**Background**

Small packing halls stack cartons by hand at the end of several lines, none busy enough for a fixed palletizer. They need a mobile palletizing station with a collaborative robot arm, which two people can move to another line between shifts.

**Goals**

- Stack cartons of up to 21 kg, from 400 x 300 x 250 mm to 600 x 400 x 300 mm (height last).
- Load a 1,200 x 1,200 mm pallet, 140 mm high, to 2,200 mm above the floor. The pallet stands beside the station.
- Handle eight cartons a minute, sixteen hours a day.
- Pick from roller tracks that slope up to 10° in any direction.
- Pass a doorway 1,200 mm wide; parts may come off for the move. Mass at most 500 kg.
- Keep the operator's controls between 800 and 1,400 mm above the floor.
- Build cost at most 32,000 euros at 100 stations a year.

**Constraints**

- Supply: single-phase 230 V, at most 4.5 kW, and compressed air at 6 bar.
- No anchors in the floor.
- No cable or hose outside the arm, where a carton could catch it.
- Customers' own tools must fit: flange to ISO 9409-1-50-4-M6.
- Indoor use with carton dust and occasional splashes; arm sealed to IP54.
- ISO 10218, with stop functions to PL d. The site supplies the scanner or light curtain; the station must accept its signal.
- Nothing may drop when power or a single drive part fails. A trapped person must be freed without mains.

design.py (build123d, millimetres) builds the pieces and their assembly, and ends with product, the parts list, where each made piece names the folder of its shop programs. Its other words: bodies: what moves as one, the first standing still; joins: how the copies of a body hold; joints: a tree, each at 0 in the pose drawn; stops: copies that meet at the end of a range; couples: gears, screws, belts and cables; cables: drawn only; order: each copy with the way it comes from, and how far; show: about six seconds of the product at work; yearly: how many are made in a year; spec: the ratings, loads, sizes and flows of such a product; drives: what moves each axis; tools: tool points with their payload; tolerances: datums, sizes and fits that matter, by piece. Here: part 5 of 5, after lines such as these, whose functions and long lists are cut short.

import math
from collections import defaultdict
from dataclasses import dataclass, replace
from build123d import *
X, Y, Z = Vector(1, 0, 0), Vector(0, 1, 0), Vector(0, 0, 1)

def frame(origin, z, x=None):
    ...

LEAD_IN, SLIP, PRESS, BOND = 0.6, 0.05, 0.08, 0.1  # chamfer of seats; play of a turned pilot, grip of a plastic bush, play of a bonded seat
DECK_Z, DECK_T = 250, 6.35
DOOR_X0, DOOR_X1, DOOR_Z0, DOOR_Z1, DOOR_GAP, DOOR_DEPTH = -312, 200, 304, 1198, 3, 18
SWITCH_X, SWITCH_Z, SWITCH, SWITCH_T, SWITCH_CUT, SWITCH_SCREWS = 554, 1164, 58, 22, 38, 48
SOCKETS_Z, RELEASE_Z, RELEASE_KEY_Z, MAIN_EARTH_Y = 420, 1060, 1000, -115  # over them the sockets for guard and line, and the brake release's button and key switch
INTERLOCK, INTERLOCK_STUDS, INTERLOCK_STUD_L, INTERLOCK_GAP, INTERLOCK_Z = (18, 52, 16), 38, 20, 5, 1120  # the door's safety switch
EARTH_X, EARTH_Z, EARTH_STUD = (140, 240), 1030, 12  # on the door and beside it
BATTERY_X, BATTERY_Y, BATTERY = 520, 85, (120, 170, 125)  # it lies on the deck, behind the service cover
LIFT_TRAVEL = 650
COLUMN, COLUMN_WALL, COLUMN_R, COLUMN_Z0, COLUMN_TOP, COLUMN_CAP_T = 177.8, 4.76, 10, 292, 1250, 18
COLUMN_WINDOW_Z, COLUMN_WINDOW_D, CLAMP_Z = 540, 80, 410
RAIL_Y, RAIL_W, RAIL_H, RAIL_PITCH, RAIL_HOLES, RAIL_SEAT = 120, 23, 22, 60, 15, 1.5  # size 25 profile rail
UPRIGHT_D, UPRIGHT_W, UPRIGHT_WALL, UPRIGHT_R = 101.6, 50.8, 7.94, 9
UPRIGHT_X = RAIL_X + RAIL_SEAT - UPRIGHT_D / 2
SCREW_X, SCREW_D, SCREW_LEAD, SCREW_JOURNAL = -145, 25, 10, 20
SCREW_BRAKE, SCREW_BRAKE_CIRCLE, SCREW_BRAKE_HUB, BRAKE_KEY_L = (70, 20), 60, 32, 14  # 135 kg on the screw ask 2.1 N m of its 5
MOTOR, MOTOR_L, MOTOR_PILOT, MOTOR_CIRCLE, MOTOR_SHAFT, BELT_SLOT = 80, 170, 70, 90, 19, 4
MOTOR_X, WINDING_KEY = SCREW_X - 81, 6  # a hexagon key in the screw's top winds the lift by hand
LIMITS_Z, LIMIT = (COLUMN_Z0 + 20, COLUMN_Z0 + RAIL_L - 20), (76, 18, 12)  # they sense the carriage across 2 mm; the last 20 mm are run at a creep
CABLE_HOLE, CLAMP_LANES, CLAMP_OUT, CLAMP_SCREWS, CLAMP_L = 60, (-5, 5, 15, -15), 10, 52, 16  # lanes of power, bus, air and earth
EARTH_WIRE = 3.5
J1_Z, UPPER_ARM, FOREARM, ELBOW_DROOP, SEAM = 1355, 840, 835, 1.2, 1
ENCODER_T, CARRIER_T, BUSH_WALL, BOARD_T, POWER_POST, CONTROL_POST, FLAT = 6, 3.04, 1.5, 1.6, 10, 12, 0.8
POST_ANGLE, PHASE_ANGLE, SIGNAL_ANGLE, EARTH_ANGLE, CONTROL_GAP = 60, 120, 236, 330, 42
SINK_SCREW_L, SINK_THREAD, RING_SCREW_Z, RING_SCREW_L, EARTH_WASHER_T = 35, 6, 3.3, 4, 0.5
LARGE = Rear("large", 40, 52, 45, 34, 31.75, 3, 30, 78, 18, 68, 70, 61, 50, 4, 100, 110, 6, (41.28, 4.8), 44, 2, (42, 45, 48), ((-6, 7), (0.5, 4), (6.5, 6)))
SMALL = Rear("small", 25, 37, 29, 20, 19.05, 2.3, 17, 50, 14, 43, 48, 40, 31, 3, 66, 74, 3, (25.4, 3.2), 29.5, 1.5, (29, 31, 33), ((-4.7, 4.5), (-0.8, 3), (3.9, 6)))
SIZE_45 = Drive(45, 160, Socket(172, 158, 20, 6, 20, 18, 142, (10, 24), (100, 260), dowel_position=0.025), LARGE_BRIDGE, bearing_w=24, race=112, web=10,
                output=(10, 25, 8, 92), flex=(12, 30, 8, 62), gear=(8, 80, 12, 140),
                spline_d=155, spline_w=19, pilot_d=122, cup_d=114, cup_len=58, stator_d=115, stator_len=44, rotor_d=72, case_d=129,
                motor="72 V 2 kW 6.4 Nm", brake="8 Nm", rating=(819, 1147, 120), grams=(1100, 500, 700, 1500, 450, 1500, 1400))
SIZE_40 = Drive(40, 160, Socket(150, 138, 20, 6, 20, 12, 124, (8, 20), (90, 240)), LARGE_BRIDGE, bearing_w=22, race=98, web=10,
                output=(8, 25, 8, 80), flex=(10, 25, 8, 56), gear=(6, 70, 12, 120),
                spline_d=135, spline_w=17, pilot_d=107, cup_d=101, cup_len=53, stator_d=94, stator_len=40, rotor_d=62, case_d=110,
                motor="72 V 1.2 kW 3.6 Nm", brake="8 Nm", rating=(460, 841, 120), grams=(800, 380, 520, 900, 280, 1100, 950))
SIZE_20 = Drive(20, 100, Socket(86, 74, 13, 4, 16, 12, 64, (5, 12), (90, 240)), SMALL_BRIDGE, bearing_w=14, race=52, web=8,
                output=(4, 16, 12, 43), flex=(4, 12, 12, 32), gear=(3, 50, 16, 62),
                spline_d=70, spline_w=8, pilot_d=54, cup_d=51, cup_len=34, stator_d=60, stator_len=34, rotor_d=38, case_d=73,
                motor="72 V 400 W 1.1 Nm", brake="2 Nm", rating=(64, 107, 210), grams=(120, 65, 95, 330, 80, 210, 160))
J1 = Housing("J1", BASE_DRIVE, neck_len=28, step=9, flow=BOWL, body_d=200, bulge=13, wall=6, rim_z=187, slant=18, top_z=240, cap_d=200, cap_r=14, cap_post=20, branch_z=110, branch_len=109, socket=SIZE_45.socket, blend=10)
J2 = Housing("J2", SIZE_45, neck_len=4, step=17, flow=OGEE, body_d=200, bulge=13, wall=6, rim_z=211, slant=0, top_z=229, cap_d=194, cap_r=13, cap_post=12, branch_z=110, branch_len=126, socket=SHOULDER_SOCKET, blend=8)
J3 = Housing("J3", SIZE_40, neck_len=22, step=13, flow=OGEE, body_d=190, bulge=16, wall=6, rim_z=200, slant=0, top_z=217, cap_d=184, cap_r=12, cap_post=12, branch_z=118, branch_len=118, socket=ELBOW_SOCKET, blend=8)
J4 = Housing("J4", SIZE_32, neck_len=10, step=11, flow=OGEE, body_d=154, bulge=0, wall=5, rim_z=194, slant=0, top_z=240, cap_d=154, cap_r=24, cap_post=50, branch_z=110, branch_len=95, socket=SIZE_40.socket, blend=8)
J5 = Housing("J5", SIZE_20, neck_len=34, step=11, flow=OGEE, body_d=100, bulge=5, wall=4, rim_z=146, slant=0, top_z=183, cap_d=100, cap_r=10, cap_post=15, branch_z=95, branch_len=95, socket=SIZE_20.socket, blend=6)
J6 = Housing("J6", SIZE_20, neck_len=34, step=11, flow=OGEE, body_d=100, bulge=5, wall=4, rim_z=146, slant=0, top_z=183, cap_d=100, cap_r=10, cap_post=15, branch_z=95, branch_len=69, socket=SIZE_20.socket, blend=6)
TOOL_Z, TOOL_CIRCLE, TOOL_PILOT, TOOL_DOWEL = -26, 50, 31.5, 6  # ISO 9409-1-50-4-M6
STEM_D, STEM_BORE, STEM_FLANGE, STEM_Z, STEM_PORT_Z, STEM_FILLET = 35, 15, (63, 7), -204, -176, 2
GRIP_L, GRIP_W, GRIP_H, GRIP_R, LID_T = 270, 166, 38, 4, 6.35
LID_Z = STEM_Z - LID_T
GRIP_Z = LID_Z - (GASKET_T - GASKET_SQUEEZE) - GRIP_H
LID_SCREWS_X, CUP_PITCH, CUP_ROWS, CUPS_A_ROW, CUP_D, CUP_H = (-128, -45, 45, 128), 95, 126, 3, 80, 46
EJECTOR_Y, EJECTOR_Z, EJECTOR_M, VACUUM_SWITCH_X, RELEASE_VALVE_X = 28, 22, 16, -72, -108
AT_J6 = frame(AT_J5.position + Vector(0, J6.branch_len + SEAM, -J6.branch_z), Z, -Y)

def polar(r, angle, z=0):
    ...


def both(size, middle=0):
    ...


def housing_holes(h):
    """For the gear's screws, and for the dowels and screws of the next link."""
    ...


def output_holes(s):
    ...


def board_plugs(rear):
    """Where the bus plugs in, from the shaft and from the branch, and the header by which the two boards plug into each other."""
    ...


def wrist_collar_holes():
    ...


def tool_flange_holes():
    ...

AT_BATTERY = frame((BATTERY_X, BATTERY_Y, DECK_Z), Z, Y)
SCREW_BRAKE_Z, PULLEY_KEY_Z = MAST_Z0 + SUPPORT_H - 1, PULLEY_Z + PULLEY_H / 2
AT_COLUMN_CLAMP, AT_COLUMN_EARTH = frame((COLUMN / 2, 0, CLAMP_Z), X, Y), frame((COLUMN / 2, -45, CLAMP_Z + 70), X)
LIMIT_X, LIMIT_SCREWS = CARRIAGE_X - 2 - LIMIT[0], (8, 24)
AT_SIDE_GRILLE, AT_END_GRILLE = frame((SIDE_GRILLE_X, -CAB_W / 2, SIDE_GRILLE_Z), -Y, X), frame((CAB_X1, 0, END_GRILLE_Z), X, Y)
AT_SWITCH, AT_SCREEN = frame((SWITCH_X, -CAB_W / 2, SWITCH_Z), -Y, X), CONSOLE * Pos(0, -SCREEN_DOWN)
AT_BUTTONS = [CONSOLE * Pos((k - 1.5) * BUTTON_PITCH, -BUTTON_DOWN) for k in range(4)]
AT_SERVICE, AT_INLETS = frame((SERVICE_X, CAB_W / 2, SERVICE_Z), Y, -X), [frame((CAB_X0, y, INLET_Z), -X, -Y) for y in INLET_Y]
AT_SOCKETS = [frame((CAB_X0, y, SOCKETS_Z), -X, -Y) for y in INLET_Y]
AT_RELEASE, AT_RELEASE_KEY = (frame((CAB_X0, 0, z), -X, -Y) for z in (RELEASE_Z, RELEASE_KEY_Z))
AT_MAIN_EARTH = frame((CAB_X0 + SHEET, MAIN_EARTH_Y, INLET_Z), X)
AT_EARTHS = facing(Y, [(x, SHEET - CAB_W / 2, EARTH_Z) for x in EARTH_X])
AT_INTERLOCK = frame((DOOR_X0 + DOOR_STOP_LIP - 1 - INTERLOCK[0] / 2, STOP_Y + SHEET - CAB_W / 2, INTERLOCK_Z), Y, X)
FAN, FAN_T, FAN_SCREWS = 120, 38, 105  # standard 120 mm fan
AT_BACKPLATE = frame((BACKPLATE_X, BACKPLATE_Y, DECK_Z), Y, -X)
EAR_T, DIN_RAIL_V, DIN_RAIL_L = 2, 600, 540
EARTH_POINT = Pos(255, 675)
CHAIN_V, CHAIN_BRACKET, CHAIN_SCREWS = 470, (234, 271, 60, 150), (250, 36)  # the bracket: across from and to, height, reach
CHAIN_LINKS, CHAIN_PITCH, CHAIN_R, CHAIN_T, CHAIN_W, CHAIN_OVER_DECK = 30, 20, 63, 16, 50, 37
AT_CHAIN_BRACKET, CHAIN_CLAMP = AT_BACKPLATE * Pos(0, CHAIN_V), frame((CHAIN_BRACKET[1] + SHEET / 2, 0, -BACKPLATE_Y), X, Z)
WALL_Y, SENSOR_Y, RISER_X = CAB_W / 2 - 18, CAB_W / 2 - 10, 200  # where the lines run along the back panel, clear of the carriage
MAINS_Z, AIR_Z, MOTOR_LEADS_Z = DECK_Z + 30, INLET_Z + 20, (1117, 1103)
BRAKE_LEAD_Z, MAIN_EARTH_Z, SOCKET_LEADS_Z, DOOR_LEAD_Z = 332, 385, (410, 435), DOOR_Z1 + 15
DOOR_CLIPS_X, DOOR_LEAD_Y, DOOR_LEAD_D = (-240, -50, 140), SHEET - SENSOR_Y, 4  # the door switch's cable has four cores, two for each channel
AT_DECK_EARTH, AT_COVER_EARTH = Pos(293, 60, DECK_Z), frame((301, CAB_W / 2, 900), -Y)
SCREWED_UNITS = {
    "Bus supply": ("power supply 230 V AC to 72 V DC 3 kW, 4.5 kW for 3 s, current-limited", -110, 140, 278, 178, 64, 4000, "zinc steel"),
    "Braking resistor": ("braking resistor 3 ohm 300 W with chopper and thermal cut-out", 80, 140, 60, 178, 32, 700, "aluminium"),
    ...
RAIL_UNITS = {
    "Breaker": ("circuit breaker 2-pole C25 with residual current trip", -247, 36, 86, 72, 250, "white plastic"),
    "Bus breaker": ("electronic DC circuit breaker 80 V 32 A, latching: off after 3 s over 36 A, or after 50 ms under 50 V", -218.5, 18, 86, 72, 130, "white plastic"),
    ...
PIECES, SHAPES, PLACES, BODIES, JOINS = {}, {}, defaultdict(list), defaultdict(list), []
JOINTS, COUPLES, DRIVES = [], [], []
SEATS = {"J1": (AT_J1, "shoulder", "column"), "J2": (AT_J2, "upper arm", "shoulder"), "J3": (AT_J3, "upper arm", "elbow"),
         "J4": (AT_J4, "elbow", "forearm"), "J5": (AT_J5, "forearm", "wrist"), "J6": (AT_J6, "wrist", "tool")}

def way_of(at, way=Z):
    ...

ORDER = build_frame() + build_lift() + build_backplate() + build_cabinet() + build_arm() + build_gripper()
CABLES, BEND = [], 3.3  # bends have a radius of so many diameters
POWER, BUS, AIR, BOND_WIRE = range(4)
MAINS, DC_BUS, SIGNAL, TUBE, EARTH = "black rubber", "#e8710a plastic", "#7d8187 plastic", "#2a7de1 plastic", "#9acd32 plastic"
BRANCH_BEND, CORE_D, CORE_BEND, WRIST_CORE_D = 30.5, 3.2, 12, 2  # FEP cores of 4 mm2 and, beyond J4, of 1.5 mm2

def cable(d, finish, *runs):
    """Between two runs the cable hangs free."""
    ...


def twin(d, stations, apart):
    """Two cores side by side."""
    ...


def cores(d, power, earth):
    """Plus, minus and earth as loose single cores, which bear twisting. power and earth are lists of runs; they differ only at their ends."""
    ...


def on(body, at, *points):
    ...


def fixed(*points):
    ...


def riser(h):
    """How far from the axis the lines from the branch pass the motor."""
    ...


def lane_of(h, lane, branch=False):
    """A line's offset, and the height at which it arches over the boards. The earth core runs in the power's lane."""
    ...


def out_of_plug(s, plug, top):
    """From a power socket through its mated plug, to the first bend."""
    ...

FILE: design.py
def off_earth_screw(s, x, y):
    """The earth cores end in ring terminals under a screw of the bearing plate, on a toothed washer."""
    head = polar((s.stator_d + s.case_d) / 4, EARTH_ANGLE, s.brake_z + EARTH_WASHER_T + s.rear.m)
    return [head, head + Z * 14, Vector(x, y, head.Z + 14)]


def through_shaft(h, lane, twist=0):
    """Down the hollow shaft. twist: how far the joint stands from the middle of its range."""
    (at, link, output), s, (y, top) = SEATS[h.name], h.drive, lane_of(h, lane)
    plug, down = out_of_plug(s, s.bridge.shaft_plug, top), (riser(h), 0.5 - s.rear.tube_d / 2)
    start = {POWER: plug + [Vector(plug[-1].X, y, top)] * s.bridge.shaft_plug[2], BUS: [board_plugs(s.rear)["shaft bus"] + Z * top], AIR: [],
             BOND_WIRE: [*off_earth_screw(s, *down), (*down, top)]}[lane]
    return on(link, at, *start, (0, y, top), (0, y, s.tube_z - 5)) + on(output, at, polar(y, 90 + twist, s.web_z + 6))


def through_branch(h, lane):
    (at, link, _), s, (y, top), x = SEATS[h.name], h.drive, lane_of(h, lane, True), riser(h)
    plug = out_of_plug(s, s.bridge.shaft_plug if h is J6 else s.bridge.branch_plug, top)  # the last board's two sockets are alike, and this one is clear of the air tube
    start = {POWER: [*plug, (x, y, max(s.brake_z + 8, h.branch_z + BRANCH_BEND + 4) if s.bridge.branch_plug[2] else top)],
             BUS: [board_plugs(s.rear)["branch bus"] + Z * top, (0.45 * s.rear.plug_r, y, top), (x, y, top)], AIR: [(x, y, top)], BOND_WIRE: off_earth_screw(s, x, y)}[lane]
    return on(link, at, *start) + [(*on(link, at, (x, y, h.branch_z))[0], BRANCH_BEND)]


def out_of_branch(h, lane):
    at, link, _ = SEATS[h.name]
    return through_branch(h, lane) + on(link, at, (h.branch_len + 60, lane_of(h, lane, True)[0], h.branch_z))


def arm_spans(lane):
    """From the boards of each joint to those of the next."""
    return [through_branch(J1, lane) + through_shaft(J2, lane)[::-1], out_of_branch(J2, lane) + out_of_branch(J3, lane)[::-1],
            through_shaft(J3, lane, -90 - ELBOW_DROOP) + through_branch(J4, lane)[::-1], through_shaft(J4, lane) + out_of_branch(J5, lane)[::-1],
            through_shaft(J5, lane, 90 - ELBOW_DROOP) + through_branch(J6, lane)[::-1]]


def up_the_column(lane):
    x, y = COLUMN / 2 + CLAMP_OUT, CLAMP_LANES[lane % BOND_WIRE]
    shaft = through_shaft(J1, lane)[::-1]
    return on("column", Location(), (x, y, CLAMP_Z - 20), (x, y, COLUMN_WINDOW_Z - 35), (x - 45, y, COLUMN_WINDOW_Z + 45), (*tuple(shaft[0][1])[:2], COLUMN_TOP - 100)) + shaft


def wire_joint(h):
    (at, link, _), s, r, b = SEATS[h.name], h.drive, h.drive.rear, h.drive.bridge
    for angle, colour in zip(b.phase_angles, ("#c0281e", "#1a1a1a", "#2a5db0")):
        cable(b.phase_d, f"{colour} plastic", on(link, at, polar(b.phase_r, angle, s.stator_z + s.stator_len), polar(b.phase_r, angle, s.power_z)))
    sources = ((r.encoder_d, s.carrier_z + CARRIER_T + ENCODER_T / 2), (r.encoder_d, s.encoder_z + ENCODER_T / 2), (r.brake_d, s.brake_z + r.brake_len / 2))
    for (d, z), rise in zip(sources, r.signal_r):
        twin(r.signal_d, on(link, at, polar(d / 2, SIGNAL_ANGLE, z), polar(rise, SIGNAL_ANGLE, z), polar(rise, SIGNAL_ANGLE, s.control_z)), way_of(at, polar(1, SIGNAL_ANGLE + 90)))


def wire_arm():
    for h in (J1, J2, J3, J4, J5, J6):
        wire_joint(h)
    for h, power, earth, bus in zip((J2, J3, J4, J5, J6), arm_spans(POWER), arm_spans(BOND_WIRE), arm_spans(BUS)):
        cores(CORE_D if h.drive.bridge.branch_plug[2] else WRIST_CORE_D, [power], [earth])
        cable(h.drive.rear.lanes[BUS][1], SIGNAL, bus)
    (y, d), switch = SMALL.lanes[BUS], Vector(VACUUM_SWITCH_X + 13, 0, LID_Z + LID_T + 18)
    cable(d, SIGNAL, through_shaft(J6, BUS) + on("tool", AT_J6, (0, y, STEM_PORT_Z), (-28, 0, STEM_PORT_Z), switch + X * 12, switch))
    twin(1.5, on("tool", AT_J6 * Pos(0, 0, LID_Z + LID_T + 10), (VACUUM_SWITCH_X - 13, 0), (RELEASE_VALVE_X + 12, 0)), way_of(AT_J6, Y))
    for side in (-1, 1):
        cable(4, TUBE, on("tool", AT_J6 * Pos(0, 0, GRIP_Z + EJECTOR_Z), (5.5, 2.2 * side), (24, 2.2 * side), (54, EJECTOR_Y * side), (GRIP_L / 2 - 62, EJECTOR_Y * side)))


# ------------------------------------------------------------------ in the cabinet; on the backplate points are (across, up, out)
TOP, BOTTOM, LOW_WAY, MIDDLE_WAY, HIGH_WAY = 1, -1, 254, 490, 690


def terminal(name, side, across, out=20):
    u, v, h = (*SCREWED_UNITS[name][1:3], SCREWED_UNITS[name][4]) if name in SCREWED_UNITS else (RAIL_UNITS[name][1], DIN_RAIL_V, RAIL_UNITS[name][3])
    return Vector(u + across, v + side * h / 2, out)


def on_plate(*points):
    return on("frame", AT_BACKPLATE, *points)


def leaving(start, v):
    return on_plate(start, (start.X, v, start.Z))


def jumper(d, finish, start, end, v):
    cable(d, finish, leaving(start, v) + leaving(end, v)[::-1])


def down_the_chain(across):
    """From the fixed clamp down the energy chain's long leg, and round to the bottom of its loop. The loop rolls up with the lift; this half is drawn standing"""
    start = (AT_CHAIN_BRACKET * CHAIN_CLAMP * Pos(across, CLAMP_L / 2, CLAMP_OUT)).position
    radius, corner = (start.X - COLUMN / 2 - CLAMP_OUT) / 2, Vector(start.X, start.Y, DECK_Z + CHAIN_OVER_DECK + CHAIN_T / 2)
    return [("frame", start), ("frame", corner, radius), ("frame", corner - X * radius)]


def to_chain(start, lane):
    """Across to the chain's bracket and down through its clamp; from there the lines lie in the energy chain."""
    u, _, out = (CHAIN_CLAMP * Pos(CLAMP_LANES[lane], 0, CLAMP_OUT)).position
    return leaving(start, CHAIN_V + 70) + on_plate((u, CHAIN_V + 70, out)) + down_the_chain(CLAMP_LANES[lane])


def along_back(start, z, k):
    """From a terminal across to the back wall, and along that past the mast; k keeps such lines apart."""
    way = leaving(start, HIGH_WAY + 50 + 6 * k if start.Y > DIN_RAIL_V else MIDDLE_WAY + 30 + 6 * k)
    x, y = RISER_X + 10 + 8 * k, WALL_Y - 70
    return way + fixed((x, y, way[1][1].Z), (x, y, z), (RISER_X - 60, WALL_Y, z))


def to_battery(start, across):
    """Down in front of the backplate's units, to the backup supply's terminals."""
    (_, length, height), over = BATTERY, 170
    return leaving(start, over) + on("frame", AT_BATTERY, (across, length / 2 + 30, over), (across, length / 2 + 30, height - 35), (across, length / 2, height - 35))


def wire_cabinet():
    # mains and earth
    inlet, switch = AT_INLETS[0].position + X * 30, AT_SWITCH.position + Y * 60
    cable(8, MAINS, fixed(inlet, inlet + X * 28, (inlet.X + 28, WALL_Y, MAINS_Z), (RISER_X, WALL_Y, MAINS_Z), (RISER_X, WALL_Y, SWITCH_Z), switch + Vector(-8, 120), switch - X * 8))
    breaker = leaving(terminal("Breaker", TOP, 0, 35), HIGH_WAY + 40)
    cable(8, MAINS, fixed(switch + X * 8, switch + Vector(8, 57), (switch.X + 8, switch.Y + 57, breaker[1][1].Z)) + breaker[::-1])
    jumper(8, MAINS, terminal("Breaker", BOTTOM, 0), terminal("Mains filter", TOP, 25), MIDDLE_WAY - 30)
    cable(8, MAINS, on_plate(terminal("Mains filter", BOTTOM, -25), terminal("Bus supply", TOP, -95)))
    jumper(6, MAINS, terminal("Mains filter", BOTTOM, 25, 12), terminal("Lift drive", BOTTOM, -15, 12), LOW_WAY)
    cable(6, MAINS, leaving(terminal("Mains filter", BOTTOM, 5, 35), LOW_WAY) + on_plate((-112, LOW_WAY, 35), (-112, MIDDLE_WAY, 35)) + leaving(terminal("Logic supply", BOTTOM, -11, 35), MIDDLE_WAY)[::-1])
    earth = lambda at, out: on("frame", at, Z * (EARTH_STUD + out), Z * EARTH_STUD)
    stud = earth(AT_MAIN_EARTH, 40)
    cable(5, EARTH, fixed(inlet - Y * 6, (stud[0][1].X, inlet.Y - 6, inlet.Z)) + stud)
    cable(5, EARTH, along_back(terminal("Terminals", TOP, 14, 12), MAIN_EARTH_Z, 0) + fixed(*((stud[0][1].X, y, MAIN_EARTH_Z) for y in (WALL_Y, MAIN_EARTH_Y))) + stud)
    cable(EARTH_WIRE, EARTH, leaving(terminal("Terminals", TOP, 30, 32), EARTH_POINT.position.Y - 25) + earth(AT_BACKPLATE * EARTH_POINT, 20))
    cable(EARTH_WIRE, EARTH, leaving(terminal("Terminals", TOP, 22, 25), HIGH_WAY + 40) + earth(AT_EARTHS[1], 40))
    cable(EARTH_WIRE, EARTH, earth(AT_EARTHS[1], 10)[::-1], on("door", AT_EARTHS[0], Z * (EARTH_STUD + 10), Z * EARTH_STUD))
    cable(EARTH_WIRE, EARTH, leaving(terminal("Terminals", TOP, 6, 32), AT_COVER_EARTH.position.Z - DECK_Z) + earth(AT_COVER_EARTH, 40))
    cable(EARTH_WIRE, EARTH, leaving(terminal("Terminals", BOTTOM, 14, 34), MIDDLE_WAY + 60) + earth(AT_DECK_EARTH, MIDDLE_WAY + 60 - EARTH_STUD))
    x, y = COLUMN / 2 + CLAMP_OUT, CLAMP_LANES[BOND_WIRE]
    cable(EARTH_WIRE, EARTH, to_chain(terminal("Terminals", BOTTOM, 33, 12), BOND_WIRE),
          on("column", Location(), (x, y, CLAMP_Z - 20), (x, y, CLAMP_Z + 25)) + on("column", AT_COLUMN_EARTH, Z * (EARTH_STUD + 22), Z * EARTH_STUD))
    # 72 V, through its breaker and both contactors
    jumper(7, DC_BUS, terminal("Bus supply", TOP, -18, 25), terminal("Bus breaker", BOTTOM, 0, 25), MIDDLE_WAY + 25)
    jumper(7, DC_BUS, terminal("Bus breaker", TOP, 0, 45), terminal("Contactor A", TOP, 0, 15), HIGH_WAY - 15)
    jumper(7, DC_BUS, terminal("Contactor A", BOTTOM, 0, 25), terminal("Contactor B", BOTTOM, 0, 25), MIDDLE_WAY + 42)
    jumper(7, DC_BUS, terminal("Contactor B", TOP, 0, 25), terminal("Terminals", TOP, -12, 25), HIGH_WAY + 8)
    jumper(5, DC_BUS, terminal("Terminals", BOTTOM, 6, 32), terminal("Braking resistor", TOP, 0, 14), LOW_WAY)
    jumper(3, "#1a1a1a plastic", terminal("Bus supply", TOP, -26, 40), terminal("Earth fault relay", BOTTOM, 0, 40), MIDDLE_WAY + 12)  # the minus's only way to earth
    jumper(EARTH_WIRE, EARTH, terminal("Earth fault relay", TOP, 0, 18), terminal("Terminals", TOP, -2, 18), HIGH_WAY + 18)
    jumper(3, SIGNAL, terminal("Earth fault relay", BOTTOM, 4, 56), terminal("Safety relay", BOTTOM, -16, 80), MIDDLE_WAY + 20)
    # 24 V by way of the backup supply, stop circuit and data
    cable(4, SIGNAL, to_battery(terminal("Logic supply", BOTTOM, 22, 82), 25))
    cable(4, SIGNAL, to_battery(terminal("Fuse block", BOTTOM, 8, 82), 0))
    cable(3, SIGNAL, leaving(terminal("IO module", BOTTOM, 10, 55), MIDDLE_WAY + 35) + to_battery(terminal("IO module", BOTTOM, 10, 82) - Y * 60, -25))
    for start, end, v in ((("Fuse block", BOTTOM, -8), ("Brake relay", BOTTOM, 7), MIDDLE_WAY + 28), (("Safety relay", TOP, -18), ("Brake relay", TOP, 0), HIGH_WAY - 20),
                          (("Brake relay", BOTTOM, 0), ("Controller", TOP, -75), MIDDLE_WAY - 20), (("Brake relay", BOTTOM, -7), ("Lift drive", TOP, -8), MIDDLE_WAY)):
        jumper(4, SIGNAL, terminal(*start, 45), terminal(*end, 45), v)  # the 24 V of the arm's brakes and of the lift motor's
    for name, across, out in (("Controller", -20, 30), ("Lift drive", 14, 16)):  # the logic of joints and lift drive, which a stop leaves on
        jumper(4, SIGNAL, terminal("Fuse block", BOTTOM, 0, out), terminal(name, TOP, across, out), MIDDLE_WAY - 15)
    jumper(4, SIGNAL, terminal("Safety relay", BOTTOM, 14, 75), terminal("Controller", TOP, -112, 35), MIDDLE_WAY)  # the instant outputs, which start the braking
    for k, (start, at, length, z) in enumerate(((terminal("Safety relay", TOP, 14, 70), AT_SOCKETS[0], 30, SOCKET_LEADS_Z[0]), (terminal("IO module", TOP, -20, 35), AT_SOCKETS[1], 30, SOCKET_LEADS_Z[1]),
                                                (terminal("Safety relay", TOP, 14, 85), AT_RELEASE, 45, RELEASE_Z), (terminal("IO module", TOP, -10, 52), AT_RELEASE_KEY, 45, RELEASE_KEY_Z)), 1):
        end = at.position + X * length
        cable(5, SIGNAL, along_back(start, z, k) + fixed((end.X + 25, WALL_Y, z), end + X * 25, end))
    start, end = leaving(terminal("Safety relay", TOP, -14, 40), HIGH_WAY + 60), (AT_INTERLOCK * Pos(0, 0, INTERLOCK[2] / 2)).position + Z * (INTERLOCK[1] / 2)
    cable(DOOR_LEAD_D, SIGNAL, start + fixed((DOOR_X1 + 50, DOOR_LEAD_Y + 30, start[1][1].Z), (DOOR_X1 + 50, DOOR_LEAD_Y, DOOR_LEAD_Z), (end.X + 30, DOOR_LEAD_Y, DOOR_LEAD_Z), (end.X, end.Y, DOOR_LEAD_Z), end))
    cable(3, SIGNAL, leaving(terminal("IO module", BOTTOM, -26, 50), MIDDLE_WAY - 8) + leaving(terminal("Filter regulator", TOP, 2, 45), MIDDLE_WAY - 8)[::-1])
    for k, name in enumerate(("Fuse block", "Safety relay", "IO module", "Gateway")):
        jumper(4, SIGNAL, terminal(name, TOP, 0, 10 + 7 * k), terminal("Terminals", TOP, -28, 10 + 7 * k), HIGH_WAY)
    jumper(4, SIGNAL, terminal("Terminals", BOTTOM, -18, 34), terminal("Controller", TOP, 60, 34), MIDDLE_WAY - 20)
    for name, out in (("Contactor A", 55), ("Contactor B", 65)):
        jumper(3, SIGNAL, terminal("Safety relay", BOTTOM, 0, out), terminal(name, BOTTOM, 0, out), MIDDLE_WAY + 35)
    cable(5, SIGNAL, on_plate(terminal("Safety relay", BOTTOM, -8, 95), terminal("Lift drive", TOP, 15, 95)))  # safe torque off, and the drive's word that it holds the load
    for name, side, across in (("Lift drive", TOP, -105), ("IO module", BOTTOM, -60), ("Gateway", BOTTOM, 10)):
        jumper(5, SIGNAL, terminal("Controller", TOP, across, 50), terminal(name, side, 0, 50), MIDDLE_WAY - 10)
    cable(5, SIGNAL, leaving(terminal("IO module", BOTTOM, -20, 42), MIDDLE_WAY) + on_plate((-36, MIDDLE_WAY, 42), (-36, LOW_WAY, 42)) + leaving(terminal("Air valve", TOP, -8), LOW_WAY)[::-1])
    for at, length, name, out in zip(AT_BUTTONS, (45, 45, 45, 55), ("Safety relay", "IO module", "IO module", "Safety relay"), (60, 45, 55, 80)):
        cable(4, SIGNAL, on("frame", at, Z * -length, Z * -(length + 25)) + on_plate((-270, HIGH_WAY + 15, out)) + leaving(terminal(name, TOP, 0, out), HIGH_WAY + 15)[::-1])
    cable(6, SIGNAL, on("frame", AT_SCREEN, Z * -38, Z * -80) + on_plate((20, HIGH_WAY, 150), (20, MIDDLE_WAY, 150)) + leaving(terminal("Controller", TOP, -90, 55), MIDDLE_WAY)[::-1])
    fan = (AT_END_GRILLE * Pos(0, FAN / 2, -FAN_T / 2)).position
    cable(5, SIGNAL, fixed(fan, (fan.X, fan.Y, DECK_Z + MIDDLE_WAY)) + on_plate((170, MIDDLE_WAY, 140)) + leaving(terminal("Terminals", BOTTOM, -8, 34), MIDDLE_WAY + 40)[::-1])
    # the lift
    for d, finish, y, out, z in ((8, DC_BUS, 10, 100, MOTOR_LEADS_Z[0]), (5, SIGNAL, -10, 120, MOTOR_LEADS_Z[1])):
        start, socket = leaving(terminal("Lift drive", BOTTOM, y, out), LOW_WAY - 10 + y), Vector(MOTOR_X - MOTOR / 2 - 16, y, z)
        low, x = start[1][1].Z, RISER_X + 30 + y
        cable(d, finish, start + fixed((x, WALL_Y, low), (x, WALL_Y, z), (socket.X - 40, WALL_Y, z), socket - X * 40, socket))
    jumper(5, DC_BUS, terminal("Lift drive", TOP, -18, 60), terminal("Lift resistor", TOP, 0, 12), MIDDLE_WAY - 12)
    behind, end = UPRIGHT_X - UPRIGHT_D / 2 - 12, Vector(SCREW_X - SCREW_BRAKE[0] / 2, 0, SCREW_BRAKE_Z + SCREW_BRAKE[1] / 2)
    cable(5, SIGNAL, along_back(terminal("Safety relay", TOP, 14, 98), BRAKE_LEAD_Z, 5) + fixed((behind - 10, WALL_Y, BRAKE_LEAD_Z), (behind - 10, 0, end.Z), end))
    for k, z in enumerate(LIMITS_Z):
        start, end = leaving(terminal("IO module", TOP, 12 + 8 * k, 40), HIGH_WAY + 25), Vector(LIMIT_X, RAIL_Y - (UPRIGHT_W + LIMIT[2]) / 2, z)
        x, y = RISER_X - 15 - 8 * k, SENSOR_Y
        cable(3, SIGNAL, start + fixed((x, y, start[1][1].Z), (x, y, z), (behind, y, z), (behind, end.Y, z), end))
    for y in both(CHAIN_W):  # the energy chain's links are drawn as its two side bands
        cable(CHAIN_T, "black plastic", down_the_chain(y), on("column", AT_COLUMN_CLAMP * Pos(y, 0, CLAMP_OUT), Y * -20, Y * -CLAMP_L / 2))
    # up to the arm: power, bus, and the air that runs on to the gripper
    feed = to_chain(terminal("Terminals", BOTTOM, 24, 25), POWER)
    cores(CORE_D, [feed, up_the_column(POWER)], [feed, up_the_column(BOND_WIRE)])
    cable(LARGE.lanes[BUS][1], SIGNAL, to_chain(terminal("Controller", TOP, 100, 55), BUS), up_the_column(BUS))
    inlet = AT_INLETS[1].position + X * 30
    regulator = leaving(terminal("Filter regulator", TOP, 10, 36), LOW_WAY + 5)
    cable(10, TUBE, fixed(inlet, inlet + X * 36, (inlet.X + 36, WALL_Y, AIR_Z), (RISER_X - 50, WALL_Y, AIR_Z), (RISER_X + 80, WALL_Y - 60, regulator[1][1].Z)) + regulator[::-1])
    jumper(8, TUBE, terminal("Filter regulator", BOTTOM, 0), terminal("Air valve", BOTTOM, 0), 30)
    cable(LARGE.lanes[AIR][1], TUBE, leaving(terminal("Air valve", TOP, 6), LOW_WAY - 15) + to_chain(Vector(CHAIN_SCREWS[0], LOW_WAY - 15, 70), AIR),
          up_the_column(AIR) + [station for span in arm_spans(AIR) for station in span] + through_shaft(J6, AIR)
          + on("tool", AT_J6, (0, SMALL.lanes[AIR][0], STEM_PORT_Z + 5), (0, 0, LID_Z + LID_T + 9)))


wire_arm()
wire_cabinet()


# ================================================================== close tolerances
def doweled(socket, seat, dowels, spigot=False):
    """A socket or its spigot, whose two dowels go in with it: their holes are placed from the face that seats and from the round fit, which the mill probes first.
    seat: the middle of that face, its z pointing out of the metal."""
    r, inset = (socket.d - SLIP * spigot) / 2, 2
    face, fit = (seat * Pos(r - inset, 0)).position, (seat * Pos(r, 0, -inset if spigot else inset)).position
    holes = [(spot * Pos(0, 0, -inset)).position for spot in dowels.spots]
    return {"datums": [face, fit, holes[0]], "features": [{"at": fit, "size": "h7" if spigot else "H7"}, *({"at": at, "size": "H7", "position": socket.dowel_position} for at in holes)]}


def close_tolerances():
    wrist = SIZE_20.socket
    return {**{f"{h.name} housing": doweled(h.socket, h.mouth * Pos(0, 0, -h.socket.depth), housing_holes(h)[1]) for h in (J1, J4, J5, J6)},
            **{f"Output flange {s.size}": doweled(s.socket, frame(Z * (-SEAM - s.socket.depth), -Z, X), output_holes(s)[1], True) for s in (SIZE_45, SIZE_40, SIZE_20)},
            "Wrist collar": doweled(wrist, frame(Z * (0.5 - wrist.depth), -Z, X), wrist_collar_holes()[1], True),
            "Tool flange": doweled(wrist, Pos(0, 0, -SEAM - wrist.depth), tool_flange_holes()[2])}


def copies(name):
    make, *sizes = SHAPES[name]
    piece = make(*sizes)
    return [at * piece for at in PLACES[name]]


if __name__ == "__main__":
    assembly = Compound(children=[
        *copies("End beam"),  # End beam
        *copies("Side beam"),  # Side beam
        *copies("Cross beam"),  # Cross beam
        *copies("End beam cap"),  # End beam cap
        *copies("Beam cap"),  # Beam cap
        *copies("Deck"),  # Deck
        *copies("Mast pad"),  # Mast pad
        *copies("Crush sleeve"),  # Crush sleeve
        *copies("Earth stud"),  # Earth stud
        *copies("Corner pad"),  # Corner pad
        *copies("Castor plate"),  # Castor plate
        *copies("Castor fork"),  # Castor fork
        *copies("Castor wheel"),  # Castor wheel
        *copies("Cap screw M8x16"),  # Cap screw M8x16
        *copies("Foot pad"),  # Foot pad
        *copies("Foot stud"),  # Foot stud
        *copies("Lock nut M16"),  # Lock nut M16
        *copies("Outrigger"),  # Outrigger
        *copies("Tip pad"),  # Tip pad
        *copies("Splice packer"),  # Splice packer
        *copies("Upper splice plate"),  # Upper splice plate
        *copies("Lower splice plate"),  # Lower splice plate
        *copies("Countersunk screw M10x130 black"),  # Countersunk screw M10x130 black
        *copies("Mast foot"),  # Mast foot
        *copies("Upright"),  # Upright
        *copies("Mast head"),  # Mast head
        *copies("Cap screw M12x35"),  # Cap screw M12x35
        *copies("Buffer"),  # Buffer
        *copies("Cap screw M6x20"),  # Cap screw M6x20
        *copies("Rail"),  # Rail
        *copies("Cap screw M6x20 black"),  # Cap screw M6x20 black
        *copies("Limit switch"),  # Limit switch
        *copies("Cap screw M4x16"),  # Cap screw M4x16
        *copies("Ball screw"),  # Ball screw
        *copies("Ball nut"),  # Ball nut
        *copies("Nut bracket"),  # Nut bracket
        *copies("Safety nut"),  # Safety nut
        *copies("Support sleeve"),  # Support sleeve
        *copies("Screw support"),  # Screw support
        *copies("Floating sleeve"),  # Floating sleeve
        *copies("Floating support"),  # Floating support
        *copies("Screw brake"),  # Screw brake
        *copies("Screw brake hub"),  # Screw brake hub
        *copies("Bearing lock nut"),  # Bearing lock nut
        *copies("Cap screw M6x25"),  # Cap screw M6x25
        *copies("Key 6x14"),  # Key 6x14
        *copies("Cap screw M4x25"),  # Cap screw M4x25
        *copies("Column"),  # Column
        *copies("Column cap"),  # Column cap
        *copies("Carriage"),  # Carriage
        *copies("Runner block"),  # Runner block
        *copies("Grommet"),  # Grommet
        *copies("Cable clamp"),  # Cable clamp
        *copies("Cap screw M8x90"),  # Cap screw M8x90
        *copies("Lift motor"),  # Lift motor
        *copies("Lift motor shaft"),  # Lift motor shaft
        *copies("Screw pulley"),  # Screw pulley
        *copies("Key 5x22"),  # Key 5x22
        *copies("Set screw M5x6"),  # Set screw M5x6
        *copies("Motor pulley"),  # Motor pulley
        *copies("Key 6x22"),  # Key 6x22
        *copies("Belt"),  # Belt
        *copies("Backplate"),  # Backplate
        *copies("Clinch nut M4"),  # Clinch nut M4

        *copies("Chain bracket"),  # Chain bracket
        *copies("Button screw M4x8"),  # Button screw M4x8
        *copies("Bus supply"),  # Bus supply
        *copies("Braking resistor"),  # Braking resistor
        *copies("Air valve"),  # Air valve
        *copies("Filter regulator"),  # Filter regulator
        *copies("Controller"),  # Controller
        *copies("Lift drive"),  # Lift drive
        *copies("Mains filter"),  # Mains filter
        *copies("Lift resistor"),  # Lift resistor
        *copies("DIN rail"),  # DIN rail
        *copies("Button screw M4x6"),  # Button screw M4x6
        *copies("Breaker"),  # Breaker
        *copies("Bus breaker"),  # Bus breaker
        *copies("Earth fault relay"),  # Earth fault relay
        *copies("Contactor A"),  # Contactor A
        *copies("Contactor B"),  # Contactor B
        *copies("Brake relay"),  # Brake relay
        *copies("Safety relay"),  # Safety relay
        *copies("Logic supply"),  # Logic supply
        *copies("Fuse block"),  # Fuse block
        *copies("IO module"),  # IO module
        *copies("Gateway"),  # Gateway
        *copies("Terminals"),  # Terminals
        *copies("Backup supply"),  # Backup supply
        *copies("Cap screw M6x8"),  # Cap screw M6x8
        *copies("Front panel"),  # Front panel
        *copies("Back panel"),  # Back panel
        *copies("End panel"),  # End panel
        *copies("Top panel"),  # Top panel
        *copies("Door stop"),  # Door stop
        *copies("Door rail"),  # Door rail
        *copies("Backplate stay"),  # Backplate stay
        *copies("Door seal"),  # Door seal
        *copies("Weld nut M6"),  # Weld nut M6
        *copies("Cable clip 8"),  # Cable clip 8
        *copies("Cable clip 10"),  # Cable clip 10
        *copies("Cable clip 3"),  # Cable clip 3
        *copies("Cable clip 5"),  # Cable clip 5
        *copies("Cable clip 4"),  # Cable clip 4
        *copies("Weld stud M4"),  # Weld stud M4
        *copies("Door switch"),  # Door switch
        *copies("Nut M4"),  # Nut M4
        *copies("Grille"),  # Grille
        *copies("Button screw M4x10"),  # Button screw M4x10
        *copies("Fan"),  # Fan
        *copies("Cap screw M4x45"),  # Cap screw M4x45
        *copies("Main switch"),  # Main switch
        *copies("Switch handle"),  # Switch handle
        *copies("Screen"),  # Screen
        *copies("Screen glass"),  # Screen glass
        *copies("Reset cap"),  # Reset cap
        *copies("Button"),  # Button
        *copies("Panel nut"),  # Panel nut
        *copies("Pause cap"),  # Pause cap
        *copies("Start cap"),  # Start cap
        *copies("Brake release cap"),  # Brake release cap
        *copies("Release key switch"),  # Release key switch
        *copies("Stop mushroom"),  # Stop mushroom
        *copies("Stop button"),  # Stop button
        *copies("Mains inlet"),  # Mains inlet
        *copies("Air inlet"),  # Air inlet
        *copies("Guard socket"),  # Guard socket
        *copies("Line socket"),  # Line socket
        *copies("Black plug"),  # Black plug
        *copies("Grey plug"),  # Grey plug
        *copies("Door"),  # Door
        *copies("Door magnet"),  # Door magnet
        *copies("Pull"),  # Pull
        *copies("Countersunk screw M4x10 black"),  # Countersunk screw M4x10 black
        *copies("Lock spindle"),  # Lock spindle
        *copies("Lock"),  # Lock
        *copies("Lock cam"),  # Lock cam
        *copies("Cap screw M5x8"),  # Cap screw M5x8
        *copies("Hinge frame leaf"),  # Hinge frame leaf
        *copies("Hinge door leaf"),  # Hinge door leaf
        *copies("Countersunk screw M4x10"),  # Countersunk screw M4x10
        *copies("Cap screw M6x16"),  # Cap screw M6x16
        *copies("Service cover"),  # Service cover
        *copies("Surround"),  # Surround
        *copies("Hood plate"),  # Hood plate
        *copies("Hood"),  # Hood
        *copies("Button screw M4x8 black"),  # Button screw M4x8 black
        *copies("Base plate"),  # Base plate
        *copies("Dowel 8x40"),  # Dowel 8x40
        *copies("Rotor shaft 45"),  # Rotor shaft 45
        *copies("Rotor 45"),  # Rotor 45
        *copies("Motor case 45"),  # Motor case 45
        *copies("Stator 45"),  # Stator 45
        *copies("Wave generator 45"),  # Wave generator 45
        *copies("Rotor shim large"),  # Rotor shim large
        *copies("Shaft seal large"),  # Shaft seal large
        *copies("Brake disc large"),  # Brake disc large
        *copies("Brake large"),  # Brake large
        *copies("Bearing plate 45"),  # Bearing plate 45
        *copies("Lead sleeve large"),  # Lead sleeve large
        *copies("Heat sink large"),  # Heat sink large
        *copies("Thermal pad large"),  # Thermal pad large
        *copies("Toothed washer M4"),  # Toothed washer M4
        *copies("Rotor bearing inner large"),  # Rotor bearing inner large
        *copies("Rotor bearing outer large"),  # Rotor bearing outer large
        *copies("Cap screw M4x16 black"),  # Cap screw M4x16 black
        *copies("Cap screw M4x20 black"),  # Cap screw M4x20 black
        *copies("Motor encoder ring large"),  # Motor encoder ring large
        *copies("Motor encoder head large"),  # Motor encoder head large
        *copies("Set screw M3x4"),  # Set screw M3x4
        *copies("Countersunk screw M3x10"),  # Countersunk screw M3x10
        *copies("Standoff M4x26"),  # Standoff M4x26
        *copies("Cap screw M3x35 black"),  # Cap screw M3x35 black
        *copies("Output bearing outer J1"),  # Output bearing outer J1
        *copies("Output bearing inner J1"),  # Output bearing inner J1
        *copies("Flexspline 45"),  # Flexspline 45
        *copies("Hollow shaft J1"),  # Hollow shaft J1
        *copies("Base"),  # Base
        *copies("Seam seal J1"),  # Seam seal J1
        *copies("Encoder carrier large"),  # Encoder carrier large
        *copies("Support bush large"),  # Support bush large
        *copies("J1 housing"),  # J1 housing
        *copies("Circular spline 45"),  # Circular spline 45
        *copies("Gear seal 45"),  # Gear seal 45
        *copies("Cap screw M12x30 black"),  # Cap screw M12x30 black
        *copies("Cap screw M8x100 black"),  # Cap screw M8x100 black
        *copies("Cap screw M10x40 black"),  # Cap screw M10x40 black
        *copies("Output encoder ring large"),  # Output encoder ring large
        *copies("Output encoder head large"),  # Output encoder head large
        *copies("Standoff M4x10"),  # Standoff M4x10
        *copies("Power board large"),  # Power board large
        *copies("Standoff M4x12"),  # Standoff M4x12
        *copies("Control board large"),  # Control board large
        *copies("Standoff M4x20"),  # Standoff M4x20
        *copies("J1 cap gasket"),  # J1 cap gasket
        *copies("J1 cap"),  # J1 cap
        *copies("Countersunk screw M4x14 black"),  # Countersunk screw M4x14 black
        *copies("Output bearing outer 45"),  # Output bearing outer 45
        *copies("Output bearing inner 45"),  # Output bearing inner 45
        *copies("Hollow shaft 45"),  # Hollow shaft 45
        *copies("Output flange 45"),  # Output flange 45
        *copies("Seam seal 45"),  # Seam seal 45
        *copies("Dowel 10x24"),  # Dowel 10x24
        *copies("J2 housing"),  # J2 housing
        *copies("Cap screw M8x80 black"),  # Cap screw M8x80 black
        *copies("Cap screw M10x25 black"),  # Cap screw M10x25 black
        *copies("J2 cap gasket"),  # J2 cap gasket
        *copies("J2 cap"),  # J2 cap
        *copies("Countersunk screw M4x12 black"),  # Countersunk screw M4x12 black
        *copies("Countersunk screw M6x20 zinc"),  # Countersunk screw M6x20 zinc
        *copies("Cap screw M8x30 black"),  # Cap screw M8x30 black
        *copies("Cap screw M12x25"),  # Cap screw M12x25
        *copies("Shoulder collar"),  # Shoulder collar
        *copies("Elbow collar"),  # Elbow collar
        *copies("Upper arm tube"),  # Upper arm tube
        *copies("Spring pin"),  # Spring pin
        *copies("Dowel 5x12"),  # Dowel 5x12
        *copies("Rotor shaft 40"),  # Rotor shaft 40
        *copies("Rotor 40"),  # Rotor 40
        *copies("Motor case 40"),  # Motor case 40
        *copies("Stator 40"),  # Stator 40
        *copies("Wave generator 40"),  # Wave generator 40
        *copies("Bearing plate 40"),  # Bearing plate 40
        *copies("Output bearing outer 40"),  # Output bearing outer 40
        *copies("Output bearing inner 40"),  # Output bearing inner 40
        *copies("Flexspline 40"),  # Flexspline 40
        *copies("Hollow shaft 40"),  # Hollow shaft 40
        *copies("Output flange 40"),  # Output flange 40
        *copies("Seam seal 40"),  # Seam seal 40
        *copies("Dowel 8x20"),  # Dowel 8x20
        *copies("J3 housing"),  # J3 housing
        *copies("Circular spline 40"),  # Circular spline 40
        *copies("Gear seal 40"),  # Gear seal 40
        *copies("Cap screw M6x70 black"),  # Cap screw M6x70 black
        *copies("Cap screw M8x25 black"),  # Cap screw M8x25 black
        *copies("J3 cap gasket"),  # J3 cap gasket
        *copies("J3 cap"),  # J3 cap
        *copies("Cap screw M5x16 black"),  # Cap screw M5x16 black
        *copies("Rotor shaft 32"),  # Rotor shaft 32
        *copies("Rotor 32"),  # Rotor 32
        *copies("Motor case 32"),  # Motor case 32
        *copies("Stator 32"),  # Stator 32
        *copies("Wave generator 32"),  # Wave generator 32
        *copies("Rotor shim small"),  # Rotor shim small
        *copies("Shaft seal small"),  # Shaft seal small
        *copies("Brake disc small"),  # Brake disc small
        *copies("Brake small"),  # Brake small
        *copies("Bearing plate 32"),  # Bearing plate 32
        *copies("Heat sink medium"),  # Heat sink medium
        *copies("Thermal pad medium"),  # Thermal pad medium
        *copies("Toothed washer M3"),  # Toothed washer M3
        *copies("Rotor bearing inner small"),  # Rotor bearing inner small
        *copies("Rotor bearing outer small"),  # Rotor bearing outer small
        *copies("Cap screw M3x16 black"),  # Cap screw M3x16 black
        *copies("Motor encoder ring small"),  # Motor encoder ring small
        *copies("Motor encoder head small"),  # Motor encoder head small
        *copies("Standoff M3x22"),  # Standoff M3x22
        *copies("Output bearing outer 32"),  # Output bearing outer 32
        *copies("Output bearing inner 32"),  # Output bearing inner 32
        *copies("Flexspline 32"),  # Flexspline 32
        *copies("Hollow shaft 32"),  # Hollow shaft 32
        *copies("Output flange 32"),  # Output flange 32
        *copies("Seam seal 32"),  # Seam seal 32
        *copies("Encoder carrier small"),  # Encoder carrier small
        *copies("Support bush small"),  # Support bush small
        *copies("J4 housing"),  # J4 housing
        *copies("Circular spline 32"),  # Circular spline 32
        *copies("Gear seal 32"),  # Gear seal 32
        *copies("Cap screw M8x20 black"),  # Cap screw M8x20 black
        *copies("Cap screw M5x65 black"),  # Cap screw M5x65 black
        *copies("Output encoder ring small"),  # Output encoder ring small
        *copies("Output encoder head small"),  # Output encoder head small
        *copies("Standoff M3x10"),  # Standoff M3x10
        *copies("Power board medium"),  # Power board medium
        *copies("Standoff M3x12"),  # Standoff M3x12
        *copies("Control board small"),  # Control board small
        *copies("Standoff M3x50"),  # Standoff M3x50
        *copies("J4 cap gasket"),  # J4 cap gasket
        *copies("J4 cap"),  # J4 cap
        *copies("Countersunk screw M3x12 black"),  # Countersunk screw M3x12 black
        *copies("Forearm collar"),  # Forearm collar
        *copies("Wrist collar"),  # Wrist collar
        *copies("Forearm tube"),  # Forearm tube
        *copies("Cap screw M5x20 black"),  # Cap screw M5x20 black
        *copies("Rotor shaft 20"),  # Rotor shaft 20
        *copies("Rotor 20"),  # Rotor 20
        *copies("Motor case 20"),  # Motor case 20
        *copies("Stator 20"),  # Stator 20
        *copies("Wave generator 20"),  # Wave generator 20
        *copies("Bearing plate 20"),  # Bearing plate 20
        *copies("Lead sleeve small"),  # Lead sleeve small
        *copies("Heat sink small"),  # Heat sink small
        *copies("Thermal pad small"),  # Thermal pad small
        *copies("Output bearing outer 20"),  # Output bearing outer 20
        *copies("Output bearing inner 20"),  # Output bearing inner 20
        *copies("Flexspline 20"),  # Flexspline 20
        *copies("Hollow shaft 20"),  # Hollow shaft 20
        *copies("Output flange 20"),  # Output flange 20
        *copies("Seam seal 20"),  # Seam seal 20
        *copies("J5 housing"),  # J5 housing
        *copies("Circular spline 20"),  # Circular spline 20
        *copies("Gear seal 20"),  # Gear seal 20
        *copies("Cap screw M4x12 black"),  # Cap screw M4x12 black
        *copies("Cap screw M3x50 black"),  # Cap screw M3x50 black
        *copies("Power board small"),  # Power board small
        *copies("Standoff M3x15"),  # Standoff M3x15
        *copies("Wrist cap gasket"),  # Wrist cap gasket
        *copies("Wrist cap"),  # Wrist cap
        *copies("Countersunk screw M3x10 black"),  # Countersunk screw M3x10 black
        *copies("Countersunk screw M4x16 zinc"),  # Countersunk screw M4x16 zinc
        *copies("J6 housing"),  # J6 housing
        *copies("Tool flange"),  # Tool flange
        *copies("Dowel 6x12"),  # Dowel 6x12
        *copies("Stem"),  # Stem
        *copies("Stem sleeve"),  # Stem sleeve
        *copies("Cap screw M6x16 black"),  # Cap screw M6x16 black
        *copies("Gripper lid"),  # Gripper lid
        *copies("Air elbow"),  # Air elbow
        *copies("Vacuum switch"),  # Vacuum switch
        *copies("Release valve"),  # Release valve
        *copies("Sealing washer"),  # Sealing washer
        *copies("Gripper gasket"),  # Gripper gasket
        *copies("Cup holder"),  # Cup holder
        *copies("Suction cup"),  # Suction cup
        *copies("Ejector"),  # Ejector
        *copies("Pipe plug"),  # Pipe plug
        *copies("Gripper body"),  # Gripper body
    ])

PAYLOAD = 21  # kg of carton, which hangs under the cups; the arm is rated at 25 with a gripper
product = {
    "name": "Mobile cobot palletizing station",
    "yearly": 100,
    "pieces": PIECES,
    "bodies": BODIES,
    "joins": JOINS,
    "joints": JOINTS,
    "couples": COUPLES,
    "drives": DRIVES,
    "tolerances": close_tolerances(),
    "stops": [{"joint": "lift", "at": 0, "between": ["Runner block-1", "Buffer-1"]}, {"joint": "lift", "at": LIFT_TRAVEL, "between": ["Runner block-2", "Buffer-3"]}],
    "tools": [{"on": "Gripper body-1", "at": (AT_J6 * Pos(0, 0, GRIP_Z - CUP_H)).position, "payload_kg": PAYLOAD}],
    # 230 V AC, 20 A at most: inlet, main switch, C25 breaker, filter; on to the bus supply, the logic supply and the lift drive.
    # Earth: from the inlet to a stud beside it and on to the terminals; from these to a stud each on backplate, shell, door, service cover, deck and column,
    #   and as the third power core to a screw in every joint. The bus supply's minus is earthed only through the earth fault relay: 0.3 A from a chafed core latches it,
    #   and the safety relay opens both contactors.
    # 72 V DC, 42 A, 63 A for 3 s: bus supply, electronic breaker, contactors A and B in series, terminals with the braking resistor. The breaker latches off below the
    #   supply's current limit: after 3 s over 36 A, or after 50 ms if a short pulls the bus down; the arm's 2.1 kW are 29 A. On through the energy chain, and from power
    #   board to power board through the hollow shafts: 3 x 4 mm2 and XT60 to J4, whose 15 A, 125 V DC fuse guards the 3 x 1.5 mm2 and XT30 beyond. The bridges bear 42 A (J1 to J3),
    #   28 A (J4) and 10 A (J5, J6), the currents of the peak torques. Each feeds its stator by three soldered leads, and measures their currents and its own heat.
    # 24 V DC, 10 A: logic supply, backup supply, fuse block, terminals; controller, screen, I/O module, gateway, relays, lift drive, fan, sockets. The bus cable takes CAN FD and
    #   two fused channels from the controller to each control board: one for logic and gate drivers, which stays on, and one for the brakes (2.5 A), which passes the brake relay.
    #   A control board reads both encoders, switches its brake, and plugs into its power board. That of J6 ends the bus with 120 ohm, and serves vacuum switch and release valve.
    # Lift: its drive feeds motor and motor brake by one cable, reads the encoder by another, and brakes into its own resistor. The motor brake's 24 V pass the brake relay's
    #   second pole before the drive switches them. The screw's brake hangs on a two-pole output of the safety relay, which opens it only while the drive reports that it holds
    #   the load; both close if the motor's torque no longer matches the load, as when the belt fails. So no one output that sticks keeps the lift unbraked.
    #   The lift stands while the guard's outer field is entered; going down, it stops and backs off if its load falls by 150 N.
    # I/O module: both limit switches, start, pause, the air's pressure switch, the air valve, and the line socket for conveyor, carton and pallet sensors.
    # Stop: the stop button, the door switch and the guard socket, two channels each, and the reset button go to the safety relay. Its instant outputs make the controller
    #   brake all axes; half a second later it opens both contactors, the brake relay, the screw's brake circuit and the lift drive's safe torque off, and the springs hold
    #   every axis. The vacuum stays.
    #   The station runs only with a scanner or light curtain on the guard socket, which the site supplies; while its outer field is entered, the tool keeps under 250 mm/s.
    # Freeing a person, with or without mains: the key switch starts the backup supply and picks J1 to J6 or the lift. While the release button is held, the safety relay,
    #   which watches its two contacts, closes the brake relay and leaves the contactors open; the axis that is picked opens its brakes with its motor shorted, and is
    #   pushed by hand. The lift sinks at a creep, or is wound up by a hexagon key in the screw's top, under the hood.
    # With a carton the controller keeps the cups down and the tool under 2 m/s: the arm then takes 2.1 kW, J5 bears 46 N m, and the station has 1.7 times the moment that tips it.
    #   Over the back, where no outrigger stands, it keeps the tool under 0.4 m/s.
    # Air, 6 bar: inlet, filter regulator, valve, a tube through all joints, two ejectors in the gripper. If the air fails, their non-return valves keep the vacuum
    #   while the carton is set down; the release valve lets it go. Pipe threads go in with sealant.
    # A cable of several cores is drawn as one, and its plugs and the air tube's push-in union in each branch are left out
    "cables": CABLES,
    "order": ORDER,
    "show": [{"move": {"J2": -28, "J3": -2, "J5": 30}, "seconds": 1.2},
             {"move": {"J2": -5, "J3": 5, "J5": 0, "lift": 350}, "seconds": 1.5},
             {"move": {"J1": 95, "J6": -90}, "seconds": 1.3},
             {"move": {"J2": -35, "J3": -20, "J5": 55, "lift": 0}, "seconds": 1.6},
             {"move": {"J2": 0, "J3": 10, "J4": 35, "J5": -10, "lift": 200}, "seconds": 1.2},
             {"move": {"J1": 0, "J3": 0, "J4": 0, "J5": 0, "J6": 0, "lift": 0}, "seconds": 1.3}],
    "spec": {"grams": 450000, "volts": 230, "watts": 4500, "mates": [["Tool flange-1", f"PCD {TOOL_CIRCLE}"]], "loads": [{"on": "Gripper body-1", "newtons": round(9.81 * PAYLOAD)}],
             "flows": [{"of": "air", "bar": 0.75, "bore": 4, "in": (AT_J6 * Pos(CUP_PITCH, CUP_ROWS / 2, GRIP_Z - CUP_H + 5)).position,
                        "out": (AT_J6 * Pos(GRIP_L / 2 + 5, EJECTOR_Y, GRIP_Z + EJECTOR_Z)).position}]},
}
